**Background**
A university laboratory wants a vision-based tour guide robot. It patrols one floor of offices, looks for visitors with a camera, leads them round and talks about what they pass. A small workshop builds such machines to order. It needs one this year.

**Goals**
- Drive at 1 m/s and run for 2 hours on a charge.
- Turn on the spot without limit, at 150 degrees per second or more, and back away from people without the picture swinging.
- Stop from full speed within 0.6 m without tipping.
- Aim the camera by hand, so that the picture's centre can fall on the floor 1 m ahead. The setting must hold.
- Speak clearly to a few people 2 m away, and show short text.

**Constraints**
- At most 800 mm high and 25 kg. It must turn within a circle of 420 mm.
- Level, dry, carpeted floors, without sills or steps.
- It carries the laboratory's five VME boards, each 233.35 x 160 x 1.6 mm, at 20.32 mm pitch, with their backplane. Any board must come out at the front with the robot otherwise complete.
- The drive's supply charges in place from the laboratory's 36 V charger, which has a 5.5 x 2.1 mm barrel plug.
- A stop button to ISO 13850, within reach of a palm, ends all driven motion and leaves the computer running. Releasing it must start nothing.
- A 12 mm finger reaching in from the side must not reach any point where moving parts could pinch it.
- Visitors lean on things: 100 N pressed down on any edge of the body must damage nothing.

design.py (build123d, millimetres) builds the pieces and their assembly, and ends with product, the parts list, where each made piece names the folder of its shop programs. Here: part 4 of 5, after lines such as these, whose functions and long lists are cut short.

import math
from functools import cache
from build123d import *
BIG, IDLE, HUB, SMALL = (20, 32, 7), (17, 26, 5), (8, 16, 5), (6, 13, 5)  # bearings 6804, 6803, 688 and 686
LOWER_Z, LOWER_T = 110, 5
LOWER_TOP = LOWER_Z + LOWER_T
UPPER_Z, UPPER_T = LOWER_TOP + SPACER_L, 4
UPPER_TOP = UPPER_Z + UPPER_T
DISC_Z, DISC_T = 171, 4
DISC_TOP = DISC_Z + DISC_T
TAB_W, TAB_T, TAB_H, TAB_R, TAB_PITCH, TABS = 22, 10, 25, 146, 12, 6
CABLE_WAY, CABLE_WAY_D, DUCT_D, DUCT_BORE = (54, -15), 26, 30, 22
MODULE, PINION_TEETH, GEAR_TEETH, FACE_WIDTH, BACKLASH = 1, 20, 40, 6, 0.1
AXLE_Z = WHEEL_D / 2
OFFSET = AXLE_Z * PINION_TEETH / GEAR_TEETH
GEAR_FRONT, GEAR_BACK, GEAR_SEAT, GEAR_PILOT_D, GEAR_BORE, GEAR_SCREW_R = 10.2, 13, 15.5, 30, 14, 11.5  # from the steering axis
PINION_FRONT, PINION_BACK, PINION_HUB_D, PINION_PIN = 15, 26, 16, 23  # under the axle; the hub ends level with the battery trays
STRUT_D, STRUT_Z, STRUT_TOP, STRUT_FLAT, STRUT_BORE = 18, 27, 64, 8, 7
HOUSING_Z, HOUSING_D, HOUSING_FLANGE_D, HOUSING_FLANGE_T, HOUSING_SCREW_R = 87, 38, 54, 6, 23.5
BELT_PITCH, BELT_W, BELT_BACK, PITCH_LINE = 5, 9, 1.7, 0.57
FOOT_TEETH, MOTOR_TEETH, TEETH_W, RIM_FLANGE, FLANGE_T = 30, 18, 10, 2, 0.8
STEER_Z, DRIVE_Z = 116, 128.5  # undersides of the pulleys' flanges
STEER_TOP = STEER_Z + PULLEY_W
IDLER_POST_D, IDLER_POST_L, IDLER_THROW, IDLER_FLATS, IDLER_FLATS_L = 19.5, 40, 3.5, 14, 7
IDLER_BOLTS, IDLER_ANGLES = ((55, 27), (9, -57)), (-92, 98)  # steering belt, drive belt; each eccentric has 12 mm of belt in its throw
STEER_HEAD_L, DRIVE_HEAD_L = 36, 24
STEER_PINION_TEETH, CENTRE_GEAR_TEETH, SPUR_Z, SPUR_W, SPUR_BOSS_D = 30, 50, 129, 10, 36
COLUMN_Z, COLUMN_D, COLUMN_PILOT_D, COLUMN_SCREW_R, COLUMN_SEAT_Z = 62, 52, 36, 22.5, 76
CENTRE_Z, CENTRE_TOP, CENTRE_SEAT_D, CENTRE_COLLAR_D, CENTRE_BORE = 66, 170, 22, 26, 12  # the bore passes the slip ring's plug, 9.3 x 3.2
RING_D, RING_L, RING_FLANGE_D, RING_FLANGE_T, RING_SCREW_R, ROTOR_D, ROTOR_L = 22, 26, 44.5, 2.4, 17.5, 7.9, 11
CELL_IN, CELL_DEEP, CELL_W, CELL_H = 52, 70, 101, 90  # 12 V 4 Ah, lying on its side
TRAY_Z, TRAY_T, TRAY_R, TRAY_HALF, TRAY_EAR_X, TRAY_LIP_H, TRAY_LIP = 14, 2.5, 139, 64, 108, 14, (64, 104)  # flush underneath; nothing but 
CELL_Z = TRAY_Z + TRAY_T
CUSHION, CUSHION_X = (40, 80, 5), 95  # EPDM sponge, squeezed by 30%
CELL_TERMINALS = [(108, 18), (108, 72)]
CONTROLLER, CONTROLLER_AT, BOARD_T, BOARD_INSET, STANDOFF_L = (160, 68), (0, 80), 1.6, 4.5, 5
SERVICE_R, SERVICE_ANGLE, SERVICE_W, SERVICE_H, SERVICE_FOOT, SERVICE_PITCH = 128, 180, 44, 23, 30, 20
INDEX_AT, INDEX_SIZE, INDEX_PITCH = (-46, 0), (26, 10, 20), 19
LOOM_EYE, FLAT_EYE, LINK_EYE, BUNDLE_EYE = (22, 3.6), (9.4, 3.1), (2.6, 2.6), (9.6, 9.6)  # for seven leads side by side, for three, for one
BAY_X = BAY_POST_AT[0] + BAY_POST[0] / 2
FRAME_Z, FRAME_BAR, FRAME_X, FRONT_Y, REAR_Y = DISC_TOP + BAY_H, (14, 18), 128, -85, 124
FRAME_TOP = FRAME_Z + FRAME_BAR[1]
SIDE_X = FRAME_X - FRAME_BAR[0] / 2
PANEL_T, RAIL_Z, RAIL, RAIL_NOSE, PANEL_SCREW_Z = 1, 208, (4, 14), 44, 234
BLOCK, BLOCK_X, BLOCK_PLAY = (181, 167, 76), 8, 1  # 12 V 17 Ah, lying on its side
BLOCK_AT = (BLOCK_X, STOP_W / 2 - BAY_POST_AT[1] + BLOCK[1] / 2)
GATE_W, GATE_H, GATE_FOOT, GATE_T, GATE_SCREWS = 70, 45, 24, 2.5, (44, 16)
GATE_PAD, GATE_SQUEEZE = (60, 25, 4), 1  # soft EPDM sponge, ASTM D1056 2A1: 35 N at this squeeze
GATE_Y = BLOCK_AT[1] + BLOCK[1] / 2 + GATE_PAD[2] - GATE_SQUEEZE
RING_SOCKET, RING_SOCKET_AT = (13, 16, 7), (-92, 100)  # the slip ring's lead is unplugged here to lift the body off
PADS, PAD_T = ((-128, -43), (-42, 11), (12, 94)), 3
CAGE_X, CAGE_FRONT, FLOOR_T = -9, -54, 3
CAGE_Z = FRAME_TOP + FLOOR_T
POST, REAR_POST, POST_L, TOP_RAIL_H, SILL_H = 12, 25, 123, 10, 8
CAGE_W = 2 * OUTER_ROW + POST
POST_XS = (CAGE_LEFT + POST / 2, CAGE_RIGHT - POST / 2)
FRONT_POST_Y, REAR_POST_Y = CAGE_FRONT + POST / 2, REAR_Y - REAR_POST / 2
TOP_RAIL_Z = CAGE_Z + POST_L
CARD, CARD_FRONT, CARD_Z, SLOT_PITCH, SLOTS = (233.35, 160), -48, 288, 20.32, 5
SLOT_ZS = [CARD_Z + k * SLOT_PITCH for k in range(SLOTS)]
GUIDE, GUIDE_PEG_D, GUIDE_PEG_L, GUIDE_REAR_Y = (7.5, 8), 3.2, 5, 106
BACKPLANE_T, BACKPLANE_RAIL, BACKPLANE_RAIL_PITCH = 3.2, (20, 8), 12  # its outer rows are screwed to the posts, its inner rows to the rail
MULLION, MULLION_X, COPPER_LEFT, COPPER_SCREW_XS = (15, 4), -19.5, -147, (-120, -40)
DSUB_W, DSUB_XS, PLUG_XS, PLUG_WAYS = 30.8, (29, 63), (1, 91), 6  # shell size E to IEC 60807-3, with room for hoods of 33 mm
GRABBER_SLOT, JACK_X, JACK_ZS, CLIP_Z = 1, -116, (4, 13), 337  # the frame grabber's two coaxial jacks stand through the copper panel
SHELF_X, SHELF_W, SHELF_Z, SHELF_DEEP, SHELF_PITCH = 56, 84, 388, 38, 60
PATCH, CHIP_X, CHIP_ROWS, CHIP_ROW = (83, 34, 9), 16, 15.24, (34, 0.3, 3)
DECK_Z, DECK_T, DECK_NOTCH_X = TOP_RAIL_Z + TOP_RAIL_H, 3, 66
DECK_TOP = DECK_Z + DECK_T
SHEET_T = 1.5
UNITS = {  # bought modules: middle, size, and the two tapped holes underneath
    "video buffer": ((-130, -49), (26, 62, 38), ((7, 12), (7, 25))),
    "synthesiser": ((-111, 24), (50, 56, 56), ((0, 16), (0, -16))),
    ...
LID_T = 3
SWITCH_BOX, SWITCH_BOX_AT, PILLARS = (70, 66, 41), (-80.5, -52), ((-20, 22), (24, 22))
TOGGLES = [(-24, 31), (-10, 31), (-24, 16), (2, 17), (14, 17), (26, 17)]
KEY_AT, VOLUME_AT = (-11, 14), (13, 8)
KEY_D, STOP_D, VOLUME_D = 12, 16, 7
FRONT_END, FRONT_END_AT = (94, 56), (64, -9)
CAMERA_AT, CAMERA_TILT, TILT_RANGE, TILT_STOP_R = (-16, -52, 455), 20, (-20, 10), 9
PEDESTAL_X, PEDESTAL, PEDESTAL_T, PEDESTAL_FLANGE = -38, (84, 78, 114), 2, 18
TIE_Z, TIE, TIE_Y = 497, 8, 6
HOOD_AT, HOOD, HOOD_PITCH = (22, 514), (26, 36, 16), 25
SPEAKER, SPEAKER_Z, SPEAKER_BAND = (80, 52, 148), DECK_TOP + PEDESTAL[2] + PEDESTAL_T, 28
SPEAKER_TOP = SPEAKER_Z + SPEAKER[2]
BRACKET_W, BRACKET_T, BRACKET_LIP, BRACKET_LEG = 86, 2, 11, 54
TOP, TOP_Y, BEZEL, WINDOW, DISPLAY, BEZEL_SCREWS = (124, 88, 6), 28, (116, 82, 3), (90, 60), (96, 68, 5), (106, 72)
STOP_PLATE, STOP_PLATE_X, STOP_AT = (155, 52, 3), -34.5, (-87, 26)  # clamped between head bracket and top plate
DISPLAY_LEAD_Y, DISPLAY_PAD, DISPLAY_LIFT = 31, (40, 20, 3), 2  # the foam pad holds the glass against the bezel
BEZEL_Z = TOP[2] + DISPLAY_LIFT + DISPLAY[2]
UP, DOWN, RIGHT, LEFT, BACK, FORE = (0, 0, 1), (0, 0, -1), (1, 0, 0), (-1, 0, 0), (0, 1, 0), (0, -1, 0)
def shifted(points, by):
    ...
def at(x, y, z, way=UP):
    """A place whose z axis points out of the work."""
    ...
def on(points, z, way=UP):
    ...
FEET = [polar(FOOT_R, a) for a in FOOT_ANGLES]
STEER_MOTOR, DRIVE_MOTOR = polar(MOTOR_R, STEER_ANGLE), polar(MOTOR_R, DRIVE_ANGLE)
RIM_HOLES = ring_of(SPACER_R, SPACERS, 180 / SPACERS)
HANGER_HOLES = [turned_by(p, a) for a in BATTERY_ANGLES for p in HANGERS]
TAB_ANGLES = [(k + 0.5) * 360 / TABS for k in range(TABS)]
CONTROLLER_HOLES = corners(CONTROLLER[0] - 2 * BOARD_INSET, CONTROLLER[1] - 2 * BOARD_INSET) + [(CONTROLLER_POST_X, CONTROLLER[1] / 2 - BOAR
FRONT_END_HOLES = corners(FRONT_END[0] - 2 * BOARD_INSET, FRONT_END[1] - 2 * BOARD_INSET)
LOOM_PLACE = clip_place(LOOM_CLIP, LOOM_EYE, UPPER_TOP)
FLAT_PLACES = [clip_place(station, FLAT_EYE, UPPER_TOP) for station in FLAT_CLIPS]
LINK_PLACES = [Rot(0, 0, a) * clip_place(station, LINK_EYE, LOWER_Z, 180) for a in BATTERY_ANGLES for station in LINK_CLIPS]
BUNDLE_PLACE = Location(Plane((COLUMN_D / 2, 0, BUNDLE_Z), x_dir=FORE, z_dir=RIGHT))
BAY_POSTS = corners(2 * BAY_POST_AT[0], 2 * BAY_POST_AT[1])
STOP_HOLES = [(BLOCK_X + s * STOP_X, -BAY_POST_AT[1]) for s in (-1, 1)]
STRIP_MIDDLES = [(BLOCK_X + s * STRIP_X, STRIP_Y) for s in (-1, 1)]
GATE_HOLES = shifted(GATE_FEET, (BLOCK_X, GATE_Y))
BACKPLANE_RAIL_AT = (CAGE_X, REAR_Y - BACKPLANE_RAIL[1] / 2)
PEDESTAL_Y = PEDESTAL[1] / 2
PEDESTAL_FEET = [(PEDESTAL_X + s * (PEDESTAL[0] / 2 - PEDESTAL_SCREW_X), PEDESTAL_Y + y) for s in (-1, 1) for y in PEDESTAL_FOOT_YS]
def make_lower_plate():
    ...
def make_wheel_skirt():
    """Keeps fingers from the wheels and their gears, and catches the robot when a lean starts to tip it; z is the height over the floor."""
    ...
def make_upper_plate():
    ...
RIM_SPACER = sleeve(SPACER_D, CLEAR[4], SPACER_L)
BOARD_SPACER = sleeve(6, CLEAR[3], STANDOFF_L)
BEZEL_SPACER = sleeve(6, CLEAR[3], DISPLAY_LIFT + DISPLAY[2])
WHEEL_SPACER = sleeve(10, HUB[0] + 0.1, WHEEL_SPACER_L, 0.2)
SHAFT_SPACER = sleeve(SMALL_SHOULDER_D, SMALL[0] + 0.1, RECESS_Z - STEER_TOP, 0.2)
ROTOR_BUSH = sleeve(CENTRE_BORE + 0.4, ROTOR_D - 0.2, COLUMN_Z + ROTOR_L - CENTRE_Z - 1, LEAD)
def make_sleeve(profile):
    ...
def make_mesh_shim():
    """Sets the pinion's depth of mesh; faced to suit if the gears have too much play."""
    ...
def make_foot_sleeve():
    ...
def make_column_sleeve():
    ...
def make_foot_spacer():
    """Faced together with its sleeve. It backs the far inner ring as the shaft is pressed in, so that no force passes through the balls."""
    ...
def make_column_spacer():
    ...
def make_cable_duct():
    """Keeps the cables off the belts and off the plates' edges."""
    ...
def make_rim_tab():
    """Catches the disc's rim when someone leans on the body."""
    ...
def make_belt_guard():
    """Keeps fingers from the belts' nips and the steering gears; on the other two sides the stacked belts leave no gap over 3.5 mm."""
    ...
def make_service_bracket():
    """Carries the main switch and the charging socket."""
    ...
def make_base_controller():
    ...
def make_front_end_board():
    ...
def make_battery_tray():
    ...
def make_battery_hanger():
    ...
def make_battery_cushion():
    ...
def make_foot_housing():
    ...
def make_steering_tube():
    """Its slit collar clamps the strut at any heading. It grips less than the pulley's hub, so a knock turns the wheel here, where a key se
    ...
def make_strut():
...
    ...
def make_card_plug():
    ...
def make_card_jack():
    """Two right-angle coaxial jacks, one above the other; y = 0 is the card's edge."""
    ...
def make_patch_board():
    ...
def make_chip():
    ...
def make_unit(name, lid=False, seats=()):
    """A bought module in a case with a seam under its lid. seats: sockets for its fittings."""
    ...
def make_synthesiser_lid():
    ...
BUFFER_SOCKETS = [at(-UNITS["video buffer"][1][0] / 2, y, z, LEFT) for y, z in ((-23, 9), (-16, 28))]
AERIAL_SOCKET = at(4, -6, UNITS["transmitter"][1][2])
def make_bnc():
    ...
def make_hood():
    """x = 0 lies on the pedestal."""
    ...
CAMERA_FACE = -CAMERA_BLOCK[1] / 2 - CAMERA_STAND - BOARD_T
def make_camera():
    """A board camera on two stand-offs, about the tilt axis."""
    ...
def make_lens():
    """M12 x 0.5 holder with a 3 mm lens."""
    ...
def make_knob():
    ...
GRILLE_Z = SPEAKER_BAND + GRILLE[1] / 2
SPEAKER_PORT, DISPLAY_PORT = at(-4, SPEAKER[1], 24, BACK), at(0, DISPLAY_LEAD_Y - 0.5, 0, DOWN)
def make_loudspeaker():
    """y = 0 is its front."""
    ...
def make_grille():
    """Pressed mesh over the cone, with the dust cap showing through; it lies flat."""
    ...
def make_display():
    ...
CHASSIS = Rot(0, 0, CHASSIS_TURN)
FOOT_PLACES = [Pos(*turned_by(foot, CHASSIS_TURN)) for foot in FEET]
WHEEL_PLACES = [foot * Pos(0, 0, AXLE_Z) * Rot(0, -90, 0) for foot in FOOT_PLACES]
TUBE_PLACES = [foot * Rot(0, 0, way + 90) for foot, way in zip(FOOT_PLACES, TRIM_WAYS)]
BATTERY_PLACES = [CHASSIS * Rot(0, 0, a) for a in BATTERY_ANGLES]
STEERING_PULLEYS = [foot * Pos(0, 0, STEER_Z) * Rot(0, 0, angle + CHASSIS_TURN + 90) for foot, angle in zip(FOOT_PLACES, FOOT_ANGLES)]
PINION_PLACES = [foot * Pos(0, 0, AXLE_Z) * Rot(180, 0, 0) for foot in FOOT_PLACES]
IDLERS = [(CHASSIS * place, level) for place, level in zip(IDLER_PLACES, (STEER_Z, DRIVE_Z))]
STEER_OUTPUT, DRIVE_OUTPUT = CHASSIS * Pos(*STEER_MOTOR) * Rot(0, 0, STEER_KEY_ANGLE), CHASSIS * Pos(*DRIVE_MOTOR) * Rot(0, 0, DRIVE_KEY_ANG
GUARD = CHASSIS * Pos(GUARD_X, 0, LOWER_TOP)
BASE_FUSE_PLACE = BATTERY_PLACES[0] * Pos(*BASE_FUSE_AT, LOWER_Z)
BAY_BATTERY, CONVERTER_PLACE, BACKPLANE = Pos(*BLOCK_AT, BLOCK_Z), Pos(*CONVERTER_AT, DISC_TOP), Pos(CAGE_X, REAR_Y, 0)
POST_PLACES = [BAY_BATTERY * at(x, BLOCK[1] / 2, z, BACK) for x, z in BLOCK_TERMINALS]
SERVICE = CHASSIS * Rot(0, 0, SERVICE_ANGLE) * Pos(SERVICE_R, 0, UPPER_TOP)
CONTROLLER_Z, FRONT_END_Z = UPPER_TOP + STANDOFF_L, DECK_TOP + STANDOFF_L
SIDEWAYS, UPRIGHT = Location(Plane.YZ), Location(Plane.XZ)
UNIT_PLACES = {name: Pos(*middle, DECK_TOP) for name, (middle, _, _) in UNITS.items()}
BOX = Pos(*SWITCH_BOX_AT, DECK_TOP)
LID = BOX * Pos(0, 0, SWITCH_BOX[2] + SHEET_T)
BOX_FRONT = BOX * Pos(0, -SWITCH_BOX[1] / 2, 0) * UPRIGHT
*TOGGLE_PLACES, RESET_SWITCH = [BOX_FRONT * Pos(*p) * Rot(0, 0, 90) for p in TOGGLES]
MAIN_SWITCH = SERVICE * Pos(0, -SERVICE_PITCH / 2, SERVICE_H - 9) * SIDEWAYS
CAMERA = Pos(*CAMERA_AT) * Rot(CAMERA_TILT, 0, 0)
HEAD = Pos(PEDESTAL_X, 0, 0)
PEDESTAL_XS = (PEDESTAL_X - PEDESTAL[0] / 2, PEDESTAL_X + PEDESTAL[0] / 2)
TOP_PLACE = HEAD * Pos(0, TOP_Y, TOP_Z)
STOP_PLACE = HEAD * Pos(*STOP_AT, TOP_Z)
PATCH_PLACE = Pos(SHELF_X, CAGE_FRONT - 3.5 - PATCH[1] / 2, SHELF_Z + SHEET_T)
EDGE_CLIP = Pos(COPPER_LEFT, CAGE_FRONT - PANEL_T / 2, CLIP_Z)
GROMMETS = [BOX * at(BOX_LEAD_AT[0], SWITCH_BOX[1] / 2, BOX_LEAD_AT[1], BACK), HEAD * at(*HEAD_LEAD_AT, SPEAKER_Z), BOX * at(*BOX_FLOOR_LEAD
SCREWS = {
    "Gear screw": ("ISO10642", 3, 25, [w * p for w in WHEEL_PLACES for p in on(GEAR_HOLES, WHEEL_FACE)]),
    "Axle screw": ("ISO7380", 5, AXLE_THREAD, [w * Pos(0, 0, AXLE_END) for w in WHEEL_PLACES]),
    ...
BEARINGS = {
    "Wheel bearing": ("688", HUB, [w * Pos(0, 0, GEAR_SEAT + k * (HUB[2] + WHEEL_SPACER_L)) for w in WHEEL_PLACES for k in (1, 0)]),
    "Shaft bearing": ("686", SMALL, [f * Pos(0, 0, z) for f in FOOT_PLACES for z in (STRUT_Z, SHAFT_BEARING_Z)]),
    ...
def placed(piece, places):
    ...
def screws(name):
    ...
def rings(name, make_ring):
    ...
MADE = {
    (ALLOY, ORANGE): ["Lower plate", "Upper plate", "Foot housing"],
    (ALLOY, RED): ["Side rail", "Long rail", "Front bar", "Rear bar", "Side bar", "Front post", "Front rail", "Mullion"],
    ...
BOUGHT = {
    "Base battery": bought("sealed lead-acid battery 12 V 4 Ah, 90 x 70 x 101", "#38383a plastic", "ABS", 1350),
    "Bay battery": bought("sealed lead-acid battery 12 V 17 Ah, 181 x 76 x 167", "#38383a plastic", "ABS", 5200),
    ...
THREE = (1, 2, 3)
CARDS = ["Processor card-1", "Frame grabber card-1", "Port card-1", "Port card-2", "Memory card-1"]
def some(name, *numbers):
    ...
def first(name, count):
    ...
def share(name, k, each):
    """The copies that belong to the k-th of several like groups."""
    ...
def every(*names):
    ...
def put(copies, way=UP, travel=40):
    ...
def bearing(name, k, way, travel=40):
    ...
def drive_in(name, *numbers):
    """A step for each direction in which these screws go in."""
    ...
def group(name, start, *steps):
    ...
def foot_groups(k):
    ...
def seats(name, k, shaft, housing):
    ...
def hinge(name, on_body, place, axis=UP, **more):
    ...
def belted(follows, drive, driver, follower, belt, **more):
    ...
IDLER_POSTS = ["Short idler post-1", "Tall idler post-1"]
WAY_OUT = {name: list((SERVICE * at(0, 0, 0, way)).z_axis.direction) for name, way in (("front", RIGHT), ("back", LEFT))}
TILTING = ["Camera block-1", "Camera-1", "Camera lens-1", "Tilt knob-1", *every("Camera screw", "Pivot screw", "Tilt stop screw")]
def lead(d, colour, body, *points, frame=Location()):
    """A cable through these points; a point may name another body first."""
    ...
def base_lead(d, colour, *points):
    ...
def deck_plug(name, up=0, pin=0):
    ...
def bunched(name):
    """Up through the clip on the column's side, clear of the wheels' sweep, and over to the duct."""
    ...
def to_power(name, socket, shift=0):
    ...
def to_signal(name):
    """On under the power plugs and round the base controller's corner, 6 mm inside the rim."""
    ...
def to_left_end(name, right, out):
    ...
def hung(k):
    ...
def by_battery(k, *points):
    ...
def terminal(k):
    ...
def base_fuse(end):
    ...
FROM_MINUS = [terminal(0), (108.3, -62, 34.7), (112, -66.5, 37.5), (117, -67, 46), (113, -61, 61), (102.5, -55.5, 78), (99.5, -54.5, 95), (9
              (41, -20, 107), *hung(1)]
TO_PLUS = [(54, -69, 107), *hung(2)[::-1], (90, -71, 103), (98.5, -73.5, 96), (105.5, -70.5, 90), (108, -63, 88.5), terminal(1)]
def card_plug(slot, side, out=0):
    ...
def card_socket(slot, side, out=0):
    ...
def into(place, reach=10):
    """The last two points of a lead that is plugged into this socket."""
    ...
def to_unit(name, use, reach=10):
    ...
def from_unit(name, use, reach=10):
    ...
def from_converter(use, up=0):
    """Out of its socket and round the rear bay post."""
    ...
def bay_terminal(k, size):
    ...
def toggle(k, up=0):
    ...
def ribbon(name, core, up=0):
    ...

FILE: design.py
# Supply rails
#   36 V, 4 A: three base batteries in series, with a 7.5 A fuse at their plus; charged at the barrel socket beside the main switch.
#   5 V, 0.5 A, base: the controller's step-down module, behind the main switch, for microcontroller, encoders, index sensor and relay.
#   36 V motor rail: behind the controller's soft-start transistor, which is on only while the relay holds itself.
#   12 V, 7 A: the bay battery, with a 15 A fuse on its plus post; charged at the converter's DIN inlet. The key switch enables the converter.
#   5 V, 10 A and +-12 V, 1 A: the converter, to the backplane; 12 V from there to the front end board and the deck modules.
# Loads and inputs
#   Drive motor, 1.9 A, limited to 2.2 A driving and 1 A braking: bridge U2, shunt R13, socket J2. Its encoder: J4.
#   Steering motor, 1 A, limited to 1.4 A: bridge U3, socket J3. Its encoder: J5.
#   Batteries (J1), the two motors, main switch (J8) and charger (J9) each have a plug of another kind.
#   Index sensor: J7. Serial line, stop loop and reset: J6, slip ring, front end board, stop button and reset switch. There is no holding brake and no fan.
#   The stop button drops the relay, which ends the motor rail and lays the drive motor on a brake resistor; only the reset switch lifts it again.
#   Camera: camera supply, video buffer, frame grabber; the buffer's BNC sockets are for a bench monitor. Loudspeaker: synthesiser, amplifier.
#   On the front end board, sockets with as many ways but other pins differ in series: stop loop JST XA, speech and toggles JST PH, the rest JST XH.
#   Display and three toggles: front end board. Two toggles, the front end's SPI port, the modem and the camera's gain: port cards.
# A lead with several cores is one cable, and ends at the first of the switches that it serves
CABLES = [
    # base batteries and their fuse
    base_lead(2.5, "red", *by_battery(0, terminal(1), (113, -66, 88), (126, -68, 92), (128, -73, 101), base_fuse(1))),
    base_lead(2.5, "red", *by_battery(0, base_fuse(-1), *hung(2), (56, -68, 106)), (74, -2, 100), (65, -13, 96.5), (59.5, -19.5, 101), *to_power("plus", "battery", -2.5)),
    *(base_lead(2.5, "black", *by_battery(k, *FROM_MINUS, (41, 20, 107), (48, 40, 106), (49, 58, 106)), *by_battery(k + 1, *TO_PLUS)) for k in (0, 1)),
    base_lead(2.5, "black", *by_battery(2, *FROM_MINUS, (41.5, 15, 103), (45, 25, 98), (46, 33.5, 101)), *to_power("minus", "battery", 2.5)),
    # motors, encoders and the slip ring's stator
    base_lead(3.5, "grey", (-7.1, 36.8, 36), (8, 29, 36), (27, 12, 38), (36, -5, 43), (35, -14, 53), *bunched("steering motor"), *to_power("steering motor", "steering motor")),
    base_lead(3.5, "grey", (-7.1, -36.8, 36), (8, -31, 37), (21, -24, 42), (28.5, -18.5, 52), *bunched("drive motor"), *to_power("drive motor", "drive motor")),
    base_lead(3, "black", (-10, 37.8, 22), (4, 31, 24), (20, 12, 32), (30, -5, 43), (32, -11, 54), *bunched("steering encoder"), *to_signal("steering encoder")),
    base_lead(3, "black", (-10, -37.8, 22), (4, -31, 24), (18, -22, 33), (26, -16, 48), *bunched("drive encoder"), *to_signal("drive encoder")),
    base_lead(3, "white", (0, 0, COLUMN_Z - RING_FLANGE_T - RING_L), (0, 0, 33), (2.7, -0.9, 26.3), (9, -3, 23.5), (18, -6.5, 28), (26, -10, 42), (28.5, -11.5, 54), *bunched("slip ring"), *to_signal("slip ring")),
    # index sensor, main switch and charging socket
    base_lead(2.5, "grey", (INDEX_AT[0], INDEX_SIZE[1] / 2, 158), (-47, 10, 157.5), (-56, 17, 155), (-80, 19, 149), (-90, 25, 147.6), *to_left_end("index", -3.2, 21)),
    base_lead(3, "red", (-110, 10, 159), (-106, 11, 158.5), (-100.5, 17, 154.5), (-99, 27, 148.6), *to_left_end("switch", 3.1, 32)),
    base_lead(3, "black", (-115, -10, 159), (-106, -9, 158), (-97, 0, 154), (-95, 18, 149), *to_left_end("charger", -0.1, 31)),
    # the slip ring's flat lead, between the runners and ahead of them to its socket; from there up the back to the front end board
    lead(1.5, "white", "body", (0, 0, COLUMN_Z + ROTOR_L), (0, 0, 140), (0, 0, 164), (0, -4, 173), (0, -14, 176.3), (0, -38, 176.3), (-14, -54, 176.3), (-50, -55, 176.3), (-84, -54, 176.3),
         (-98, -42, 176.6), (-99.8, -20, 177), (-99.8, 36, 177), (-93, 70, 177.5), (RING_SOCKET_AT[0], RING_SOCKET_AT[1] - RING_SOCKET[1] / 2 + 2, DISC_TOP + RING_SOCKET[2] / 2)),
    lead(3.5, "white", "body", (RING_SOCKET_AT[0], RING_SOCKET_AT[1] + RING_SOCKET[1] / 2, DISC_TOP + RING_SOCKET[2] / 2), (-93, 120, 181), (-97, 132, 200), (-94, 134, 252), (-66, 134, 281), (60, 134, 290),
         (99, 133, 306), (104, 133, 322), (104, 133, 338), (110, 132, 404), (113, 116, 421), (114, 60, 418), (114, 24, 432), (101, 14, 444), deck_plug("base", 13), deck_plug("base")),
    # bay battery, converter and backplane
    lead(4, "red", "body", *from_converter("battery", 2.5), (-90, 99, 235), bay_terminal(0, POST_FUSE)),
    lead(4, "black", "body", *from_converter("battery", -2.5), (-86, 99, 222), (-66, 104, 221), (-30, 104, 226), (44, 103, 230), (62, 101, 237), bay_terminal(1, POST_BOOT)),
    lead(5, "orange", "body", *from_converter("out"), (-91, 108, 191), (-89, 134, 212), (-80, 150, 270), (-75, 151, 306), *into(BACKPLANE * BACKPLANE_PORTS["in"], 12)),
    lead(3, "yellow", "body", *into(BACKPLANE * BACKPLANE_PORTS["out"])[::-1], (72, 143, 400), (102, 137, 424), (119, 116, 432), (114, 62, 448), (102, 21, 457), (66, 17, 459), (42, 15, 458),
         deck_plug("supply", 22), deck_plug("supply")),
    lead(2.5, "grey", "body", *from_converter("key"), (-95, 108, 211), (-106, 131, 236), (-117, 133, 300), (-118, 133, 322), (-118, 133, 338), (-128, 132, 404), (-139, 114, 422), (-140, 40, 418),
         (-139, -2, 420), (-128, -12, 422), (-104, -14, 430), (-89, -10.5, 432), (-81, -19, 431), (-81, -34, 430), (-88, -54, 427), (-91.5, -65, 426)),
    # switch box
    lead(3, "grey", "body", deck_plug("panel"), deck_plug("panel", 10), (14, -20, 438), (-8, -22, 440), (-38, -19, 438), (-54, -15.5, 434), (-65, -11.5, 432), (-73.5, -19, 431), (-76, -34, 432),
         (-85, -54, 440), toggle(1)),
    # the stop button's two cores, up through the pedestal beside the display's lead; the reset switch has two of its own, and the front end board joins the loops
    lead(3, "red", "body", deck_plug("stop", 0, -0.5), deck_plug("stop", 12, -0.5), (50, -14, 448), (26, -17, 458), (4, -15, 472), (-13, 2, 484), (-33, 52, 498), (-38, 69, 524), (-38, 69, 560), (-48, 68, 596),
         (-72, 64, 616), (-94, 56, 624), (-113, 40, 630), *into(STOP_PLACE * at(0, 0, -28, DOWN), 11)),
    lead(2, "grey", "body", deck_plug("stop", 0, 1.5), deck_plug("stop", 12, 1.5), (53, -23, 434), (8, -29, 443), (-36, -21, 446), (-56, -15.5, 443), (-67, -11, 439), (-72, -19, 435), (-69, -33, 431), (-58, -52, 429), toggle(5)),
    lead(2, "grey", "body", (-67.5, -44, 440.5), (-68, -42, 433), (-75, -30, 427), (-78, -19, 427.5), (-82, -6, 430), (-83, 10, 436), (-83, 56, 446), (-83, 94, 448), (-94, 109, 445), (-113, 110, 442),
         *to_unit("amplifier", "volume")),
    lead(2.5, "#3a4fd0", "body", deck_plug("speech"), deck_plug("speech", 9), (52, 6, 440), (22, 2, 436), (8, -8, 428), (-14, -17, 420), (-54, -16, 416), (-82, -14, 416), (-94, -13, 421), *to_unit("synthesiser", "in", 5)),
    # 12 V and signals from module to module
    lead(2.5, "red", "body", deck_plug("modules"), deck_plug("modules", 14), (36, 5, 446), (12, -6, 440), (-1, -4, 435), *to_unit("camera supply", "supply", 9)),
    lead(2.5, "red", "body", deck_plug("modules"), deck_plug("modules", 14), *to_unit("transmitter", "supply", 7)),
    lead(2.5, "red", "body", *from_unit("camera supply", "amplifier"), (-64, 82, 436), *to_unit("amplifier", "supply")),
    lead(2.5, "grey", "body", *from_unit("synthesiser", "out", 7), (-149, 55, 440), *to_unit("amplifier", "in", 9)),
    # camera and video
    lead(3, "black", "body", *from_unit("camera supply", "transmitter"), (-12, 82, 430), *to_unit("transmitter", "video")),
    lead(3, "white", "body", ("camera", -27, -76, 478), ("camera", -29, -82, 484), (-26, -78, 496), (-14, -62, 496), (-14, -38, 478), *to_unit("camera supply", "camera")),
    lead(3, "black", "body", *from_unit("camera supply", "buffer", 8), (-80, -9, 460), (-106, -9, 457), (-123, -7, 448), *to_unit("video buffer", "in", 5)),
    lead(3, "white", "body", *from_unit("camera supply", "control", 9), (-43, -36, 421), (-43, -54, 419), (-43, -68, 408), (-30, -70, 382), (-10, -70, 372), (30, -70, 373), (72, -73, 365), card_plug(3, 1, 10), card_plug(3, 1)),
    *(lead(2.5, "white", "body", (JACK_X, CARD_FRONT - 8, JACK_Z + z), (JACK_X - 1, CARD_FRONT - 19, JACK_Z + z), (-130, -73, JACK_Z + z - 4), (-147, -66, JACK_Z + z - 2),
           *(tuple((EDGE_CLIP * Pos(CLIP_EYE[0], 2.6 * k - 1.3, up)).position) for up in (-9, 0, 9)), (-151, -44 + 6 * k, 380), (-155, -38 + 8 * k, 408 + 12 * k), *to_unit("video buffer", use, 8))
      for k, (use, z) in enumerate(zip(("video", "sync"), reversed(JACK_ZS)))),
    # leads across the cards' edges: two toggles, the frame signal, the front end's SPI port and the modem
    *(lead(2, "#e04a3a", "body", toggle(3 + k), (-75 + 9 * k, -58, 425), (-69 + 5 * k, -62, 418), (-68 + 5 * k, -67, 409), (-56 + 10 * k, -72, 394), (-34 + 6 * k, -66, 366 + 10 * k), (-12, -69, 343 + 18 * k),
           card_plug(2 + k, 0, 9), card_plug(2 + k, 0)) for k in (0, 1)),
    lead(3, "orange", "body", card_plug(GRABBER_SLOT, 0), card_plug(GRABBER_SLOT, 0, 8), (14, -72, 330), (42, -72, 340), card_socket(2, 1, 15), card_socket(2, 1)),
    lead(3, "white", "body", card_plug(2, 1), card_plug(2, 1, 9), (106, -72, 324), (124, -62, 312), (131, -40, 308), (130, 10, 326), (130, 70, 330), (131, 92, 362), (131, 70, 402), (127, 30, 424), (113, 0, 443),
         deck_plug("cage", 12), deck_plug("cage")),
    lead(3, "white", "body", card_socket(3, 1), card_socket(3, 1, 16), (82, -79, 345), (108, -76, 316), (128, -56, 298), (135, -30, 294), (135, 40, 300), (134, 106, 330), (133, 116, 400), (128, 112, 438),
         *to_unit("modem", "serial")),
    # the ribbon by which the modem takes its supply from the transmitter and shares its aerial; loudspeaker, display and download plug
    *(lead(3, "white", "body", ribbon("modem", k), ribbon("modem", k, 4), (66 + 3 * k, 96, 496), (74 + 3 * k, 84, 486), ribbon("transmitter", k, 9), ribbon("transmitter", k)) for k in (n - 2.5 for n in range(6))),
    lead(2.5, "#b03030", "body", *from_unit("amplifier", "out", 8), (-86, 106, 462), (-62, 96, 478), (-44, 72, 500), (-41, 67, 526), (-41, 66, 542), *into(HEAD * Pos(0, 0, SPEAKER_Z) * SPEAKER_PORT, 7)),
    lead(3, "grey", "body", *into(TOP_PLACE * Pos(0, 0, TOP[2] + DISPLAY_LIFT) * DISPLAY_PORT, 22)[::-1], (-35, 67, 560), (-35, 67, 524), (-30, 50, 496), (-12, 6, 482), (6, -10, 466), deck_plug("display", 18), deck_plug("display")),
    lead(2.5, "#b03030", "body", (PEDESTAL_XS[1], *HOOD_AT), (-8, 22, 516), (-40, 20, 514), (-52, 18, 498), (-38, 6, 484), (-6, -10, 474), (26, -10, 452), deck_plug("download", 12), deck_plug("download")),
]

if __name__ == "__main__":
    assembly = Compound(children=[
        CHASSIS * Pos(0, 0, LOWER_Z) * make_lower_plate(),  # Lower plate-1
        CHASSIS * Pos(0, 0, UPPER_Z) * make_upper_plate(),  # Upper plate-1
        CHASSIS * make_wheel_skirt(),  # Wheel skirt-1
        *placed(make_sleeve(RIM_SPACER), [CHASSIS * Pos(*p, LOWER_TOP) for p in RIM_HOLES]),  # Rim spacer
        CHASSIS * Pos(*CABLE_WAY, LOWER_TOP) * make_cable_duct(),  # Cable duct-1
        GUARD * make_belt_guard(),  # Belt guard-1
        CHASSIS * LOOM_PLACE * make_clip(LOOM_EYE),  # Loom clip-1
        *placed(make_clip(FLAT_EYE), [CHASSIS * p for p in FLAT_PLACES]),  # Flat clip
        *placed(make_clip(LINK_EYE), [CHASSIS * p for p in LINK_PLACES]),  # Link clip
        BUNDLE_PLACE * make_clip(BUNDLE_EYE),  # Bundle clip-1
        *placed(make_rim_tab(), [CHASSIS * Rot(0, 0, a) * Pos(TAB_R, 0, UPPER_TOP) for a in TAB_ANGLES]),  # Rim tab
        *placed(make_battery_tray(), [b * Pos(0, 0, TRAY_Z) for b in BATTERY_PLACES]),  # Battery tray
        *placed(make_battery_hanger(), [CHASSIS * Pos(*p, CELL_Z) for p in HANGER_HOLES]),  # Battery hanger
        *placed(make_battery_cushion(), [b * Pos(CUSHION_X, 0, LOWER_Z - CUSHION[2]) for b in BATTERY_PLACES]),  # Battery cushion
        *placed(make_base_battery(), [b * Pos(0, 0, CELL_Z) for b in BATTERY_PLACES]),  # Base battery
        *placed(make_blade_boot(), [b * Pos(x, -CELL_W / 2, CELL_Z + z) for b in BATTERY_PLACES for x, z in CELL_TERMINALS]),  # Terminal boot
        BASE_FUSE_PLACE * make_base_fuse(),  # Base fuse-1
        *placed(make_foot_housing(), [CHASSIS * Pos(*p, HOUSING_Z) for p in FEET]),  # Foot housing
        *placed(make_foot_sleeve(), [f * Pos(0, 0, HOUSING_Z + BIG[2]) for f in FOOT_PLACES]),  # Foot sleeve
        *placed(make_foot_spacer(), [f * Pos(0, 0, HOUSING_Z + BIG[2]) for f in FOOT_PLACES]),  # Foot spacer
        *placed(make_steering_tube(), TUBE_PLACES),  # Steering tube
        *placed(make_strut(), FOOT_PLACES),  # Strut
        *placed(make_axle(), WHEEL_PLACES),  # Axle
        *placed(make_power_shaft(), FOOT_PLACES),  # Power shaft
        *placed(make_mesh_shim(), [f * Pos(0, 0, AXLE_Z - PINION_FRONT) for f in FOOT_PLACES]),  # Mesh shim
        *placed(make_bevel_pinion(), PINION_PLACES),  # Bevel pinion
        *placed(make_spring_pin(), [p * at(0, 0, PINION_PIN, RIGHT) for p in PINION_PLACES]),  # Pinion pin
        *placed(make_bevel_gear(), WHEEL_PLACES),  # Bevel gear
        *placed(make_wheel_hub(), WHEEL_PLACES),  # Wheel hub
        *placed(make_sleeve(WHEEL_SPACER), [w * Pos(0, 0, GEAR_SEAT + HUB[2]) for w in WHEEL_PLACES]),  # Wheel spacer
        *placed(make_tyre(), [w * Pos(0, 0, OFFSET) for w in WHEEL_PLACES]),  # Tyre
        *placed(make_steering_pulley(), STEERING_PULLEYS),  # Steering pulley
        Pos(0, 0, STEER_Z) * make_centre_pulley(),  # Centre pulley-1
        Location() * make_centre_gear(),  # Centre gear-1
        *placed(make_sleeve(SHAFT_SPACER), [f * Pos(0, 0, STEER_TOP) for f in FOOT_PLACES]),  # Shaft spacer
        *placed(make_shaft_pulley(), [f * Pos(0, 0, DRIVE_Z) for f in FOOT_PLACES]),  # Shaft pulley
        CHASSIS * Pos(*STEER_MOTOR, LOWER_Z) * make_motor(STEER_HEAD_L),  # Steering motor-1
        STEER_OUTPUT * Pos(0, 0, LOWER_Z) * make_motor_shaft(),  # Steering motor shaft-1
        STEER_OUTPUT * Pos(0, 0, DRIVE_Z) * make_steering_pinion(),  # Steering pinion-1
        CHASSIS * Pos(*DRIVE_MOTOR, LOWER_Z) * make_motor(DRIVE_HEAD_L),  # Drive motor-1
        DRIVE_OUTPUT * Pos(0, 0, LOWER_Z) * make_motor_shaft(),  # Drive motor shaft-1
        DRIVE_OUTPUT * Pos(0, 0, DRIVE_Z) * make_drive_motor_pulley(),  # Drive motor pulley-1
        IDLERS[0][0] * Pos(0, 0, LOWER_TOP) * make_short_idler_post(),  # Short idler post-1
        IDLERS[1][0] * Pos(0, 0, LOWER_TOP) * make_tall_idler_post(),  # Tall idler post-1
        *placed(make_idler_roller(), [place * Pos(0, 0, level + FLANGE_T) for place, level in IDLERS]),  # Idler roller
        *placed(make_hex_bolt(5, IDLER_BOLT_L), [CHASSIS * p for p in on(IDLER_BOLTS, LOWER_TOP + IDLER_POST_L)]),  # Idler screw
        CHASSIS * Pos(0, 0, STEER_Z + FLANGE_T + (TEETH_W - BELT_W) / 2) * make_belt(STEER_RUN),  # Steering belt-1
        CHASSIS * Pos(0, 0, DRIVE_Z + FLANGE_T + (TEETH_W - BELT_W) / 2) * make_belt(DRIVE_RUN),  # Drive belt-1
        Location() * make_column_housing(),  # Column housing-1
        Pos(0, 0, COLUMN_SEAT_Z + BIG[2]) * make_column_sleeve(),  # Column sleeve-1
        Pos(0, 0, COLUMN_SEAT_Z + BIG[2]) * make_column_spacer(),  # Column spacer-1
        Location() * make_centre_shaft(),  # Centre shaft-1
        Location() * make_centre_key(),  # Centre key-1
        Location() * make_body_hub(),  # Body hub-1
        Location() * make_shaft_collar(),  # Shaft collar-1
        Pos(0, 0, COLUMN_Z) * make_slip_ring(),  # Slip ring-1
        Pos(0, 0, COLUMN_Z) * make_slip_ring_rotor(),  # Slip ring rotor-1
        Pos(0, 0, CENTRE_Z) * make_sleeve(ROTOR_BUSH),  # Rotor bush-1
        Pos(*RING_SOCKET_AT, DISC_TOP) * make_ring_socket(),  # Ring socket-1
        CHASSIS * Pos(*CONTROLLER_AT, CONTROLLER_Z) * make_base_controller(),  # Base controller-1
        *placed(make_sleeve(BOARD_SPACER), on(shifted(FRONT_END_HOLES, FRONT_END_AT), DECK_TOP) + [CHASSIS * p for p in on(shifted(CONTROLLER_HOLES, CONTROLLER_AT), UPPER_TOP)]),  # Board spacer
        SERVICE * make_service_bracket(),  # Service bracket-1
        MAIN_SWITCH * make_toggle(),  # Main switch-1
        SERVICE * Pos(0, SERVICE_PITCH / 2, SERVICE_H - 9) * SIDEWAYS * make_jack(),  # Charging socket-1
        SERVICE * Pos(-SHEET_T - 2, SERVICE_PITCH / 2, SERVICE_H - 9) * SIDEWAYS * make_panel_nut(8, 11, 2),  # Socket nut-1
        CHASSIS * Pos(*INDEX_AT, UPPER_TOP) * make_index_sensor(),  # Index sensor-1
        CHASSIS * Pos(*INDEX_AT, DISC_Z - 3) * make_magnet(),  # Index magnet-1
        Pos(0, 0, DISC_Z) * make_disc(),  # Disc-1
        *placed(make_bay_post(), [Pos(x, y, DISC_TOP) * Rot(0, 0, 180 * (x < 0)) for x, y in BAY_POSTS]),  # Bay post
        *placed(make_bay_panel(), [Pos(x, 0, 0) * SIDEWAYS for x in (-BAY_X - PANEL_T, BAY_X)]),  # Bay panel
        Pos(BAY_X + PANEL_T, 0, RAIL_Z) * SIDEWAYS * make_side_rail(),  # Side rail-1
        Pos(-BAY_X - PANEL_T - RAIL[0], 0, RAIL_Z) * SIDEWAYS * make_long_rail(),  # Long rail-1
        *placed(make_battery_strip(), on(STRIP_MIDDLES, DISC_TOP)),  # Battery strip
        BAY_BATTERY * make_bay_battery(),  # Bay battery-1
        POST_PLACES[0] * make_post_cover(POST_FUSE),  # Bay fuse-1
        POST_PLACES[1] * make_post_cover(POST_BOOT),  # Post boot-1
        Pos(*BLOCK_AT, DISC_TOP) * make_battery_strap(),  # Battery strap-1
        *placed(make_battery_stop(), on(STOP_HOLES, DISC_TOP)),  # Battery stop
        Pos(BLOCK_X, GATE_Y, DISC_TOP) * make_battery_gate(),  # Battery gate-1
        Pos(BLOCK_X, GATE_Y, DISC_TOP + GATE_H - GATE_PAD[1] / 2 - GATE_T) * UPRIGHT * make_gate_pad(),  # Gate pad-1
        *placed(make_thumb_screw(), on(GATE_HOLES, DISC_TOP + GATE_T)),  # Thumb screw
        CONVERTER_PLACE * make_converter(),  # Converter-1
        CONVERTER_PLACE * CONVERTER_FUSE * make_fuse_holder(),  # Converter fuse-1
        CONVERTER_PLACE * CONVERTER_LAMP * make_lamp(),  # Converter lamp-1
        CONVERTER_PLACE * CONVERTER_INLET * make_converter_inlet(),  # Converter inlet-1
        Pos(0, FRONT_Y + FRAME_BAR[0] / 2, FRAME_Z) * make_front_bar(),  # Front bar-1
        Pos(0, REAR_Y - FRAME_BAR[0] / 2, FRAME_Z) * make_rear_bar(),  # Rear bar-1
        *placed(make_side_bar(), [Pos(s * SIDE_X, 0, FRAME_Z) for s in (-1, 1)]),  # Side bar
        Pos(sum(PADS[0]) / 2, FRONT_Y + PAD_DEEP / 2, FRAME_TOP) * make_left_pad(),  # Left pad-1
        Pos(sum(PADS[1]) / 2, FRONT_Y + PAD_DEEP / 2, FRAME_TOP) * make_middle_pad(),  # Middle pad-1
        Pos(sum(PADS[2]) / 2, FRONT_Y + PAD_DEEP / 2, FRAME_TOP) * make_right_pad(),  # Right pad-1
        Pos(0, 0, FRAME_TOP) * make_cage_floor(),  # Cage floor-1
        *placed(make_front_post(), [Pos(x, FRONT_POST_Y, CAGE_Z) for x in POST_XS]),  # Front post
        *placed(make_rear_post(), [Pos(x, REAR_POST_Y, CAGE_Z) for x in POST_XS]),  # Rear post
        Pos(*BACKPLANE_RAIL_AT, CAGE_Z) * make_backplane_rail(),  # Backplane rail-1
        Pos(0, FRONT_POST_Y, CAGE_Z) * make_sill(),  # Sill-1
        Pos(POST_XS[1], 0, CAGE_Z) * make_skirt_rail(),  # Skirt rail-1
        Pos(0, FRONT_POST_Y, TOP_RAIL_Z) * make_front_rail(),  # Front rail-1
        *placed(make_top_rail(), [Pos(x, 0, TOP_RAIL_Z) for x in POST_XS]),  # Top rail
        *placed(make_card_guide(), [Pos(CAGE_X + s * (CAGE_W / 2 - POST), (FRONT_POST_Y + GUIDE_REAR_Y) / 2, CAGE_Z + z) * Rot(0, 0, 90 - 90 * s) for s in (-1, 1) for z in PEG_ZS]),  # Card guide
        BACKPLANE * make_backplane(),  # Backplane-1
        Pos(CAGE_X, CARD_FRONT, SLOT_ZS[0]) * make_card(),  # Processor card-1

        Pos(CAGE_X, CARD_FRONT, SLOT_ZS[GRABBER_SLOT]) * make_card(),  # Frame grabber card-1
        *placed(make_card(), [Pos(CAGE_X, CARD_FRONT, z) for z in SLOT_ZS[2:4]]),  # Port card
        Pos(CAGE_X, CARD_FRONT, SLOT_ZS[4]) * make_card(),  # Memory card-1
        *placed(make_d_socket(), [Pos(x, CARD_FRONT, z + BOARD_T) for z in SLOT_ZS for x in DSUB_XS]),  # Card socket
        *placed(make_card_plug(), [Pos(x, CARD_FRONT, z + BOARD_T) for z in SLOT_ZS for x in PLUG_XS]),  # Card plug
        Pos(JACK_X, CARD_FRONT, JACK_Z) * make_card_jack(),  # Card jack-1
        Pos(0, CAGE_FRONT, 0) * UPRIGHT * make_mullion(),  # Mullion-1
        Pos(MULLION_X, CAGE_FRONT, 0) * make_card_keeper(),  # Card keeper-1
        Pos(0, CAGE_FRONT, 0) * UPRIGHT * make_copper_panel(),  # Copper panel-1
        EDGE_CLIP * make_edge_clip(),  # Edge clip-1
        Pos(SHELF_X, CAGE_FRONT, SHELF_Z) * make_shelf(),  # Shelf-1
        PATCH_PLACE * make_patch_board(),  # Patch board-1
        PATCH_PLACE * Pos(CHIP_X, 0, PATCH[2]) * make_chip(),  # Patch chip-1
        Pos(0, 0, DECK_Z) * make_deck(),  # Deck-1
        UNIT_PLACES["video buffer"] * make_unit("video buffer", seats=BUFFER_SOCKETS),  # Video buffer-1
        *placed(make_bnc(), [UNIT_PLACES["video buffer"] * p for p in BUFFER_SOCKETS]),  # Video socket
        UNIT_PLACES["synthesiser"] * make_unit("synthesiser", lid=True),  # Speech synthesiser-1
        UNIT_PLACES["synthesiser"] * Pos(0, 0, UNITS["synthesiser"][1][2] - LID_T) * make_synthesiser_lid(),  # Synthesiser lid-1
        UNIT_PLACES["amplifier"] * make_unit("amplifier"),  # Audio amplifier-1
        UNIT_PLACES["camera supply"] * make_unit("camera supply"),  # Camera supply-1
        UNIT_PLACES["transmitter"] * make_unit("transmitter", seats=[AERIAL_SOCKET]),  # Video transmitter-1
        UNIT_PLACES["transmitter"] * AERIAL_SOCKET * make_bnc(),  # Aerial socket-1
        UNIT_PLACES["modem"] * make_unit("modem"),  # Modem-1
        Pos(*FRONT_END_AT, FRONT_END_Z) * make_front_end_board(),  # Front end board-1
        BOX * make_switch_box(),  # Switch box-1
        LID * Pos(0, 0, -SHEET_T) * make_switch_lid(),  # Switch lid-1
        *placed(make_lid_pillar(), [BOX * p for p in on(PILLARS, SHEET_T)]),  # Lid pillar
        *placed(make_toggle(), TOGGLE_PLACES),  # Toggle switch
        RESET_SWITCH * make_toggle(),  # Reset switch-1
        *placed(make_panel_nut(6, 8, 2), [*TOGGLE_PLACES, RESET_SWITCH, MAIN_SWITCH]),  # Toggle nut
        BOX_FRONT * Pos(*KEY_AT) * make_key_switch(),  # Key switch-1
        BOX_FRONT * Pos(*KEY_AT, -SHEET_T - 2) * Rot(0, 0, 30) * make_panel_nut(KEY_D, 14, 2),  # Key switch nut-1
        HEAD * Pos(0, 0, SPEAKER_TOP + BRACKET_T) * make_stop_plate(),  # Stop plate-1
        STOP_PLACE * make_stop_button(),  # Stop button-1
        STOP_PLACE * Pos(0, 0, -STOP_PLATE[2] - 3) * make_panel_nut(STOP_D, 19, 3),  # Stop button nut-1
        LID * Pos(*VOLUME_AT) * make_volume_control(),  # Volume control-1
        LID * Pos(*VOLUME_AT, -SHEET_T - 2) * make_panel_nut(VOLUME_D, 10, 2),  # Volume nut-1
        Pos(*CAMERA_AT[:2], DECK_TOP) * make_left_ear(),  # Left ear-1
        Pos(*CAMERA_AT[:2], DECK_TOP) * make_right_ear(),  # Right ear-1
        CAMERA * make_camera_block(),  # Camera block-1
        CAMERA * make_camera(),  # Camera-1
        CAMERA * Pos(0, CAMERA_FACE, -7) * UPRIGHT * make_lens(),  # Camera lens-1
        CAMERA * at(EAR_X, 0, 0, RIGHT) * make_knob(),  # Tilt knob-1
        Pos(PEDESTAL_XS[0], PEDESTAL_Y, DECK_TOP) * make_pedestal_left(),  # Pedestal left-1
        Pos(PEDESTAL_XS[1], PEDESTAL_Y, DECK_TOP) * make_pedestal_right(),  # Pedestal right-1
        *placed(make_clinch_nut(), on(PEDESTAL_FEET, DECK_TOP + PEDESTAL_T)),  # Clinch nut
        *placed(make_grommet(), GROMMETS),  # Grommet
        *placed(make_cable_tie(), [Pos(x, REAR_Y + BACKPLANE_T, z) for x, z in TIE_PLACES]),  # Cable tie
        Pos(PEDESTAL_X, TIE_Y, TIE_Z) * make_pedestal_tie(),  # Pedestal tie-1
        HEAD * Pos(0, 0, SPEAKER_Z - PEDESTAL_T) * make_pedestal_top(),  # Pedestal top-1
        Pos(PEDESTAL_XS[1], *HOOD_AT) * make_hood(),  # Download plug-1
        HEAD * Pos(0, 0, SPEAKER_Z) * make_loudspeaker(),  # Loudspeaker-1
        HEAD * Pos(0, 2, SPEAKER_Z + GRILLE_Z) * UPRIGHT * make_grille(),  # Grille-1
        HEAD * Pos(0, 0, SPEAKER_TOP) * make_head_bracket(),  # Head bracket-1
        TOP_PLACE * make_top_plate(),  # Top plate-1
        TOP_PLACE * Pos(0, 0, TOP[2]) * make_display_pad(),  # Display pad-1
        TOP_PLACE * Pos(0, 0, TOP[2] + DISPLAY_LIFT) * make_display(),  # Display-1
        *placed(make_sleeve(BEZEL_SPACER), [TOP_PLACE * p for p in on(BEZEL_HOLES, TOP[2])]),  # Bezel spacer
        TOP_PLACE * Pos(0, 0, BEZEL_Z) * make_bezel(),  # Bezel-1
        *rings("Wheel bearing", make_inner_ring),  # Wheel bearing inner
        *rings("Wheel bearing", make_outer_ring),  # Wheel bearing outer
        *rings("Shaft bearing", make_inner_ring),  # Shaft bearing inner
        *rings("Shaft bearing", make_outer_ring),  # Shaft bearing outer
        *rings("Steering bearing", make_inner_ring),  # Steering bearing inner
        *rings("Steering bearing", make_outer_ring),  # Steering bearing outer
        *rings("Column bearing", make_inner_ring),  # Column bearing inner
        *rings("Column bearing", make_outer_ring),  # Column bearing outer
        *rings("Idler bearing", make_inner_ring),  # Idler bearing inner
        *rings("Idler bearing", make_outer_ring),  # Idler bearing outer
        *screws("Gear screw"),  # Gear screw
        *screws("Axle screw"),  # Axle screw
        *screws("Clamp screw"),  # Clamp screw
        *screws("Heading screw"),  # Heading screw
        *screws("Shaft set screw"),  # Shaft set screw
        *screws("Motor set screw"),  # Motor set screw
        *screws("Collar set screw"),  # Collar set screw
        *screws("Hub set screw"),  # Hub set screw
        *screws("Housing screw"),  # Housing screw
        *screws("Motor screw"),  # Motor screw
        *screws("Column screw"),  # Column screw
        *screws("Hanger screw"),  # Hanger screw
        *screws("Tray screw"),  # Tray screw
        *screws("Fuse screw"),  # Fuse screw
        *screws("Guard screw"),  # Guard screw
        *screws("Bundle screw"),  # Bundle screw
        *screws("Lower clip screw"),  # Lower clip screw
        *screws("Upper clip screw"),  # Upper clip screw
        *screws("Slip ring screw"),  # Slip ring screw
        *screws("Rim screw"),  # Rim screw
        *screws("Wheel skirt screw"),  # Wheel skirt screw
        *screws("Tab screw"),  # Tab screw
        *screws("Controller screw"),  # Controller screw
        *screws("Service screw"),  # Service screw
        *screws("Index screw"),  # Index screw
        *screws("Disc screw"),  # Disc screw
        *screws("Bay screw"),  # Bay screw
        *screws("Strip screw"),  # Strip screw
        *screws("Strap screw"),  # Strap screw
        *screws("Panel screw"),  # Panel screw
        *screws("Rail screw"),  # Rail screw
        *screws("Frame screw"),  # Frame screw
        *screws("Rear bar screw"),  # Rear bar screw
        *screws("Cage screw"),  # Cage screw
        *screws("Floor screw"),  # Floor screw
        *screws("Skirt screw"),  # Skirt screw
        *screws("Front rail screw"),  # Front rail screw
        *screws("Top rail screw"),  # Top rail screw
        *screws("Backplane screw"),  # Backplane screw
        *screws("Post screw"),  # Post screw
        *screws("Face screw"),  # Face screw
        *screws("Mullion screw"),  # Mullion screw
        *screws("Keeper screw"),  # Keeper screw
        *screws("Deck screw"),  # Deck screw
        *screws("Unit screw"),  # Unit screw
        *screws("Pedestal screw"),  # Pedestal screw
        *screws("Front end screw"),  # Front end screw
        *screws("Ear screw"),  # Ear screw
        *screws("Lid screw"),  # Lid screw
        *screws("Camera screw"),  # Camera screw
        *screws("Pivot screw"),  # Pivot screw
        *screws("Tilt stop screw"),  # Tilt stop screw
        *screws("Tie screw"),  # Tie screw
        *screws("Hood screw"),  # Hood screw
        *screws("Speaker screw"),  # Speaker screw
        *screws("Bracket screw"),  # Bracket screw
        *screws("Top screw"),  # Top screw
        *screws("Bezel screw"),  # Bezel screw
    ])

    # All that stands on the disc turns with the body.
    BODY = [
        *(f"{name}-1" for name in (
            "Centre shaft", "Centre key", "Centre pulley", "Centre gear", "Body hub", "Column spacer", "Shaft collar", "Slip ring rotor", "Rotor bush", "Ring socket", "Index magnet", "Disc",
            "Side rail", "Long rail", "Bay battery", "Bay fuse", "Post boot", "Battery strap", "Battery gate", "Gate pad", "Converter", "Converter fuse", "Converter lamp", "Converter inlet",
            "Front bar", "Rear bar", "Left pad", "Middle pad", "Right pad", "Cage floor", "Sill", "Skirt rail", "Front rail", "Backplane", "Backplane rail", "Card jack",
            "Mullion", "Card keeper", "Copper panel", "Edge clip", "Shelf", "Patch board", "Patch chip", "Deck", "Video buffer", "Speech synthesiser", "Synthesiser lid", "Audio amplifier",
            "Camera supply", "Video transmitter", "Aerial socket", "Modem", "Front end board", "Switch box", "Switch lid", "Reset switch", "Key switch",
            "Key switch nut", "Stop button", "Stop button nut", "Volume control", "Volume nut", "Left ear", "Right ear", "Pedestal left", "Pedestal right", "Pedestal tie",
            "Pedestal top", "Download plug", "Loudspeaker", "Grille", "Head bracket", "Stop plate", "Top plate", "Display pad", "Display", "Bezel")),
        *(copy for name in ("Bay panel", "Battery strip", "Battery stop", "Thumb screw", "Side bar", "Front post", "Rear post", "Top rail", "Video socket", "Lid pillar", "Cable tie",
                            "Column bearing inner") for copy in first(name, 2)),
        *(copy for name in ("Bay post", "Clinch nut", "Bezel spacer", "Board spacer") for copy in first(name, 4)),
        *(copy for name in ("Card guide", "Card socket", "Card plug") for copy in first(name, 2 * SLOTS)),
        *CARDS, *first("Toggle switch", len(TOGGLE_PLACES)), *first("Toggle nut", len(TOGGLES)), *first("Grommet", len(GROMMETS)),
        *every("Collar set screw", "Hub set screw", "Disc screw", "Bay screw", "Strip screw", "Strap screw", "Panel screw", "Rail screw", "Frame screw", "Rear bar screw", "Cage screw",
               "Floor screw", "Skirt screw", "Front rail screw", "Top rail screw", "Backplane screw", "Post screw", "Face screw", "Mullion screw", "Keeper screw", "Deck screw", "Unit screw",
               "Pedestal screw", "Front end screw", "Ear screw", "Lid screw", "Tie screw", "Hood screw", "Speaker screw", "Bracket screw", "Top screw", "Bezel screw")]

    product = {
        "name": "Polly vision-guided tour robot",
        "yearly": 1,
        "pieces": {
            **{name: {"folder": name.lower().replace(" ", "_"), "material": material, "finish": finish} for (material, finish), names in MADE.items() for name in names},
            **BOUGHT,
            **{name: {"bought": f"{standard} M{d}x{length}", "finish": "stainless steel"} for name, (standard, d, length, _) in SCREWS.items()},
            **{f"{name} {ring}": {"bought": f"BEARING {number}"} for name, (number, _, _) in BEARINGS.items() for ring in ("inner", "outer")},
        },
        "bodies": {
            "chassis": ["Lower plate-1"],
            "body": BODY,
            "camera": TILTING,
            **{f"foot {k}": [f"{name}-{k}" for name in ("Steering tube", "Strut", "Heading screw", "Axle", "Axle screw", "Wheel spacer", "Foot spacer", "Steering pulley", "Clamp screw")]
               + share("Steering bearing inner", k, 2) + share("Shaft bearing outer", k, 2) + share("Wheel bearing inner", k, 2) for k in THREE},
            **{f"power shaft {k}": [f"{name}-{k}" for name in ("Power shaft", "Mesh shim", "Bevel pinion", "Pinion pin", "Shaft spacer", "Shaft pulley", "Shaft set screw")]
               + share("Shaft bearing inner", k, 2) for k in THREE},
            **{f"wheel {k}": [f"{name}-{k}" for name in ("Wheel hub", "Tyre", "Bevel gear")] + share("Gear screw", k, 3) + share("Wheel bearing outer", k, 2) for k in THREE},
            "steering output": ["Steering motor shaft-1", "Steering pinion-1", "Motor set screw-1"],
            "drive output": ["Drive motor shaft-1", "Drive motor pulley-1", "Motor set screw-2"],
            **{f"idler {k}": [f"Idler roller-{k}", f"Idler bearing outer-{k}"] for k in (1, 2)},
        },
        "joins": [
            # The power shaft is h6 in its bearings: a push fit, held endwise by pinion and pulley
            *(join for k in range(1, 7) for j in [(k + 1) // 2] for join in seats("Wheel bearing", k, f"Axle-{j}", f"Wheel hub-{j}")
              + seats("Shaft bearing", k, f"Power shaft-{j}", f"Strut-{j}" if k % 2 else f"Steering tube-{j}") + seats("Steering bearing", k, f"Steering tube-{j}", f"Foot housing-{j}")),
            *(join for k in (1, 2) for join in seats("Column bearing", k, "Centre shaft-1", "Column housing-1")),
            *(join for k, post in enumerate(IDLER_POSTS, 1) for join in seats("Idler bearing", k, post, f"Idler roller-{k}")),
            *([f"Axle-{k}", f"Strut-{k}", "press"] for k in THREE),
            *([f"Pinion pin-{k}", f"{name}-{k}", "press"] for k in THREE for name in ("Bevel pinion", "Power shaft")),
            *([f"Steering pulley-{k}", f"Steering tube-{k}", "clamp"] for k in THREE),
            *([f"Steering tube-{k}", f"Strut-{k}", "clamp"] for k in THREE),
            *([boot, f"Base battery-{k}", "press"] for k in THREE for boot in share("Terminal boot", k, 2)),
            *([name, "Bay battery-1", "press"] for name in ("Bay fuse-1", "Post boot-1")),  # each is also screwed to its post
            *([f"Tyre-{k}", f"Wheel hub-{k}", "glue"] for k in THREE),
            *([f"Battery cushion-{k}", "Lower plate-1", "glue"] for k in THREE),
            ["Gate pad-1", "Battery gate-1", "glue"],
            *([f"{name} pad-1", "Front bar-1", "glue"] for name in ("Left", "Middle", "Right")),
            *([f"Card guide-{k}", f"{post} post-{1 + (k > SLOTS)}", "press"] for k in range(1, 2 * SLOTS + 1) for post in ("Front", "Rear")),
            *([name, "Backplane-1", "press"] for name in CARDS),  # the contacts' springs grip, and a hand draws the card
            *([part, name, "solder"] for k, name in enumerate(CARDS, 1) for part in share("Card socket", k, 2) + share("Card plug", k, 2)),  # by the card's maker
            *([f"Clinch nut-{k}", "Pedestal left-1" if k < 3 else "Pedestal right-1", "press"] for k in (1, 2, 3, 4)),
            ["Card jack-1", CARDS[GRABBER_SLOT], "solder"],
            ["Edge clip-1", "Copper panel-1", "clamp"],
            *(["Rotor bush-1", name, "press"] for name in ("Slip ring rotor-1", "Centre shaft-1")),  # it turns the rotor without forcing it sideways
            ["Ring socket-1", "Disc-1", "glue"],
            ["Index magnet-1", "Disc-1", "glue"],
            ["Patch board-1", "Shelf-1", "glue"],
            ["Display pad-1", "Display-1", "glue"],
            ["Camera lens-1", "Camera-1", "glue"],  # the holder comes screwed to its board
            *([f"Cable tie-{k}", "Backplane-1", "glue"] for k in (1, 2)),
            ["Patch chip-1", "Patch board-1", "press"],  # its pins stand in spring contacts
        ],
        "joints": [
            hinge("body", "chassis", Pos(0, 0, DISC_Z)),
            *(hinge(f"foot {k}", "chassis", foot * Pos(0, 0, HOUSING_Z)) for k, foot in enumerate(FOOT_PLACES, 1)),
            *(hinge(f"power shaft {k}", f"foot {k}", foot * Pos(0, 0, STRUT_Z)) for k, foot in enumerate(FOOT_PLACES, 1)),
            *(hinge(f"wheel {k}", f"foot {k}", wheel * Pos(0, 0, OFFSET), RIGHT) for k, wheel in enumerate(WHEEL_PLACES, 1)),
            hinge("steering output", "chassis", STEER_OUTPUT * Pos(0, 0, LOWER_Z)),
            hinge("drive output", "chassis", DRIVE_OUTPUT * Pos(0, 0, LOWER_Z)),
            *(hinge(f"idler {k}", "chassis", place) for k, place in enumerate(BEARINGS["Idler bearing"][2], 1)),
            hinge("camera", "body", CAMERA, RIGHT, range=list(TILT_RANGE), holds_by=["Tilt knob-1", "Right ear-1"]),
        ],
        "stops": [{"joint": "camera", "at": end, "between": ["Tilt stop screw-1", "Left ear-1"]} for end in TILT_RANGE],
        "couples": [
            {"follows": "steering output", "drive": "body", "ratio": -CENTRE_GEAR_TEETH / STEER_PINION_TEETH, "between": ["Steering pinion-1", "Centre gear-1"]},
            *(belted(f"foot {k}", "body", f"Steering pulley-{k}", "Centre pulley-1", "Steering belt-1") for k in THREE),
            belted("idler 1", "body", "Idler roller-1", "Centre pulley-1", "Steering belt-1", crossed=True),
            {"follows": "power shaft 1", "drive": "wheel 1", "ratio": -GEAR_TEETH / PINION_TEETH, "between": ["Bevel pinion-1", "Bevel gear-1"]},
            belted("drive output", "power shaft 1", "Drive motor pulley-1", "Shaft pulley-1", "Drive belt-1"),
            *(belted(f"power shaft {k}", "power shaft 1", f"Shaft pulley-{k}", "Shaft pulley-1", "Drive belt-1") for k in (2, 3)),
            belted("idler 2", "power shaft 1", "Idler roller-2", "Shaft pulley-1", "Drive belt-1", crossed=True),
            *({"follows": f"wheel {k}", "drive": f"power shaft {k}", "ratio": -PINION_TEETH / GEAR_TEETH, "between": [f"Bevel gear-{k}", f"Bevel pinion-{k}"]} for k in (2, 3)),
        ],
        # Steering: 0.06 N m x 110 x 0.68. Drive: 0.12 N m x 16 x 0.75, for the three wheels together, at 1 m/s. The bridges' current limits set the peaks.
        # In braking the gears' losses add, so braking has a limit of its own. Every stop, also when commands cease, is ramped at 1 m/s2, and the controller measures
        # the motor's current and holds it to 1 A against the motion: 34 N, with the carpet 1.8 m/s2. At 1.15 A (2.0 m/s2) it drops the relay, whose resistor
        # draws 1 A at 1 m/s. At its worst heading the robot would tip at 2.3 m/s2 backing and 3.3 going forward.
        # Steering under way has a limit too: the controller holds speed times steering rate to 1 m/s2, and slows before a sharper turn.
        # So it steers at 57 deg/s at full speed, and at the full 180 deg/s below 0.3 m/s.
        "drives": [
            {"joint": "body", "by": ["Steering motor-1", "Steering motor shaft-1"], "rated": 4.5, "peak": 6, "speed": 180},
            {"joint": "wheel 1", "by": ["Drive motor-1", "Drive motor shaft-1"], "rated": 1.4, "peak": 1.6, "speed": 1440, "with": "body"},
        ],
        "rolls": {"along": list(FORE), "wheels": [[f"wheel {k}", f"Tyre-{k}"] for k in THREE], "driven_by": "wheel 1"},
        "cables": CABLES,
        "order": [
            *(step for k in THREE for step in foot_groups(k)),
            group("column", "Column housing-1", bearing("Column bearing", 1, UP, 50), put(["Column sleeve-1", "Column spacer-1"]), bearing("Column bearing", 2, UP),
                  put("Centre shaft-1", UP, 60), put("Shaft collar-1", DOWN), *drive_in("Collar set screw"), put("Bundle clip-1", RIGHT), *drive_in("Bundle screw")),
            *(step for k, post in enumerate(IDLER_POSTS, 1) for step in (
                group(f"roller {k}", f"Idler roller-{k}", bearing("Idler bearing", k, DOWN)), group(f"idler {k}", post, put(f"@roller {k}")))),
            group("slip ring", ["Slip ring-1", "Slip ring rotor-1"], put("Rotor bush-1")),
            group("upper plate", "Upper plate-1", put(first("Rim tab", TABS)), *drive_in("Tab screw"), put(some("Board spacer", 5, 6, 7, 8, 9)), put("Base controller-1"),
                  *drive_in("Controller screw"), put("Index sensor-1"), *drive_in("Index screw"), put("Service bracket-1"), *drive_in("Service screw"),
                  put("Main switch-1", WAY_OUT["back"], 20), put(f"Toggle nut-{len(TOGGLES) + 1}", WAY_OUT["front"], 16),
                  put("Charging socket-1", WAY_OUT["front"], 20), put("Socket nut-1", WAY_OUT["back"], 14)),
            *(group(f"battery {k}", f"Battery tray-{k}", put(f"Base battery-{k}"), put(share("Terminal boot", k, 2), (place * at(0, 0, 0, FORE)).z_axis.direction, 12))
              for k, place in enumerate(BATTERY_PLACES, 1)),
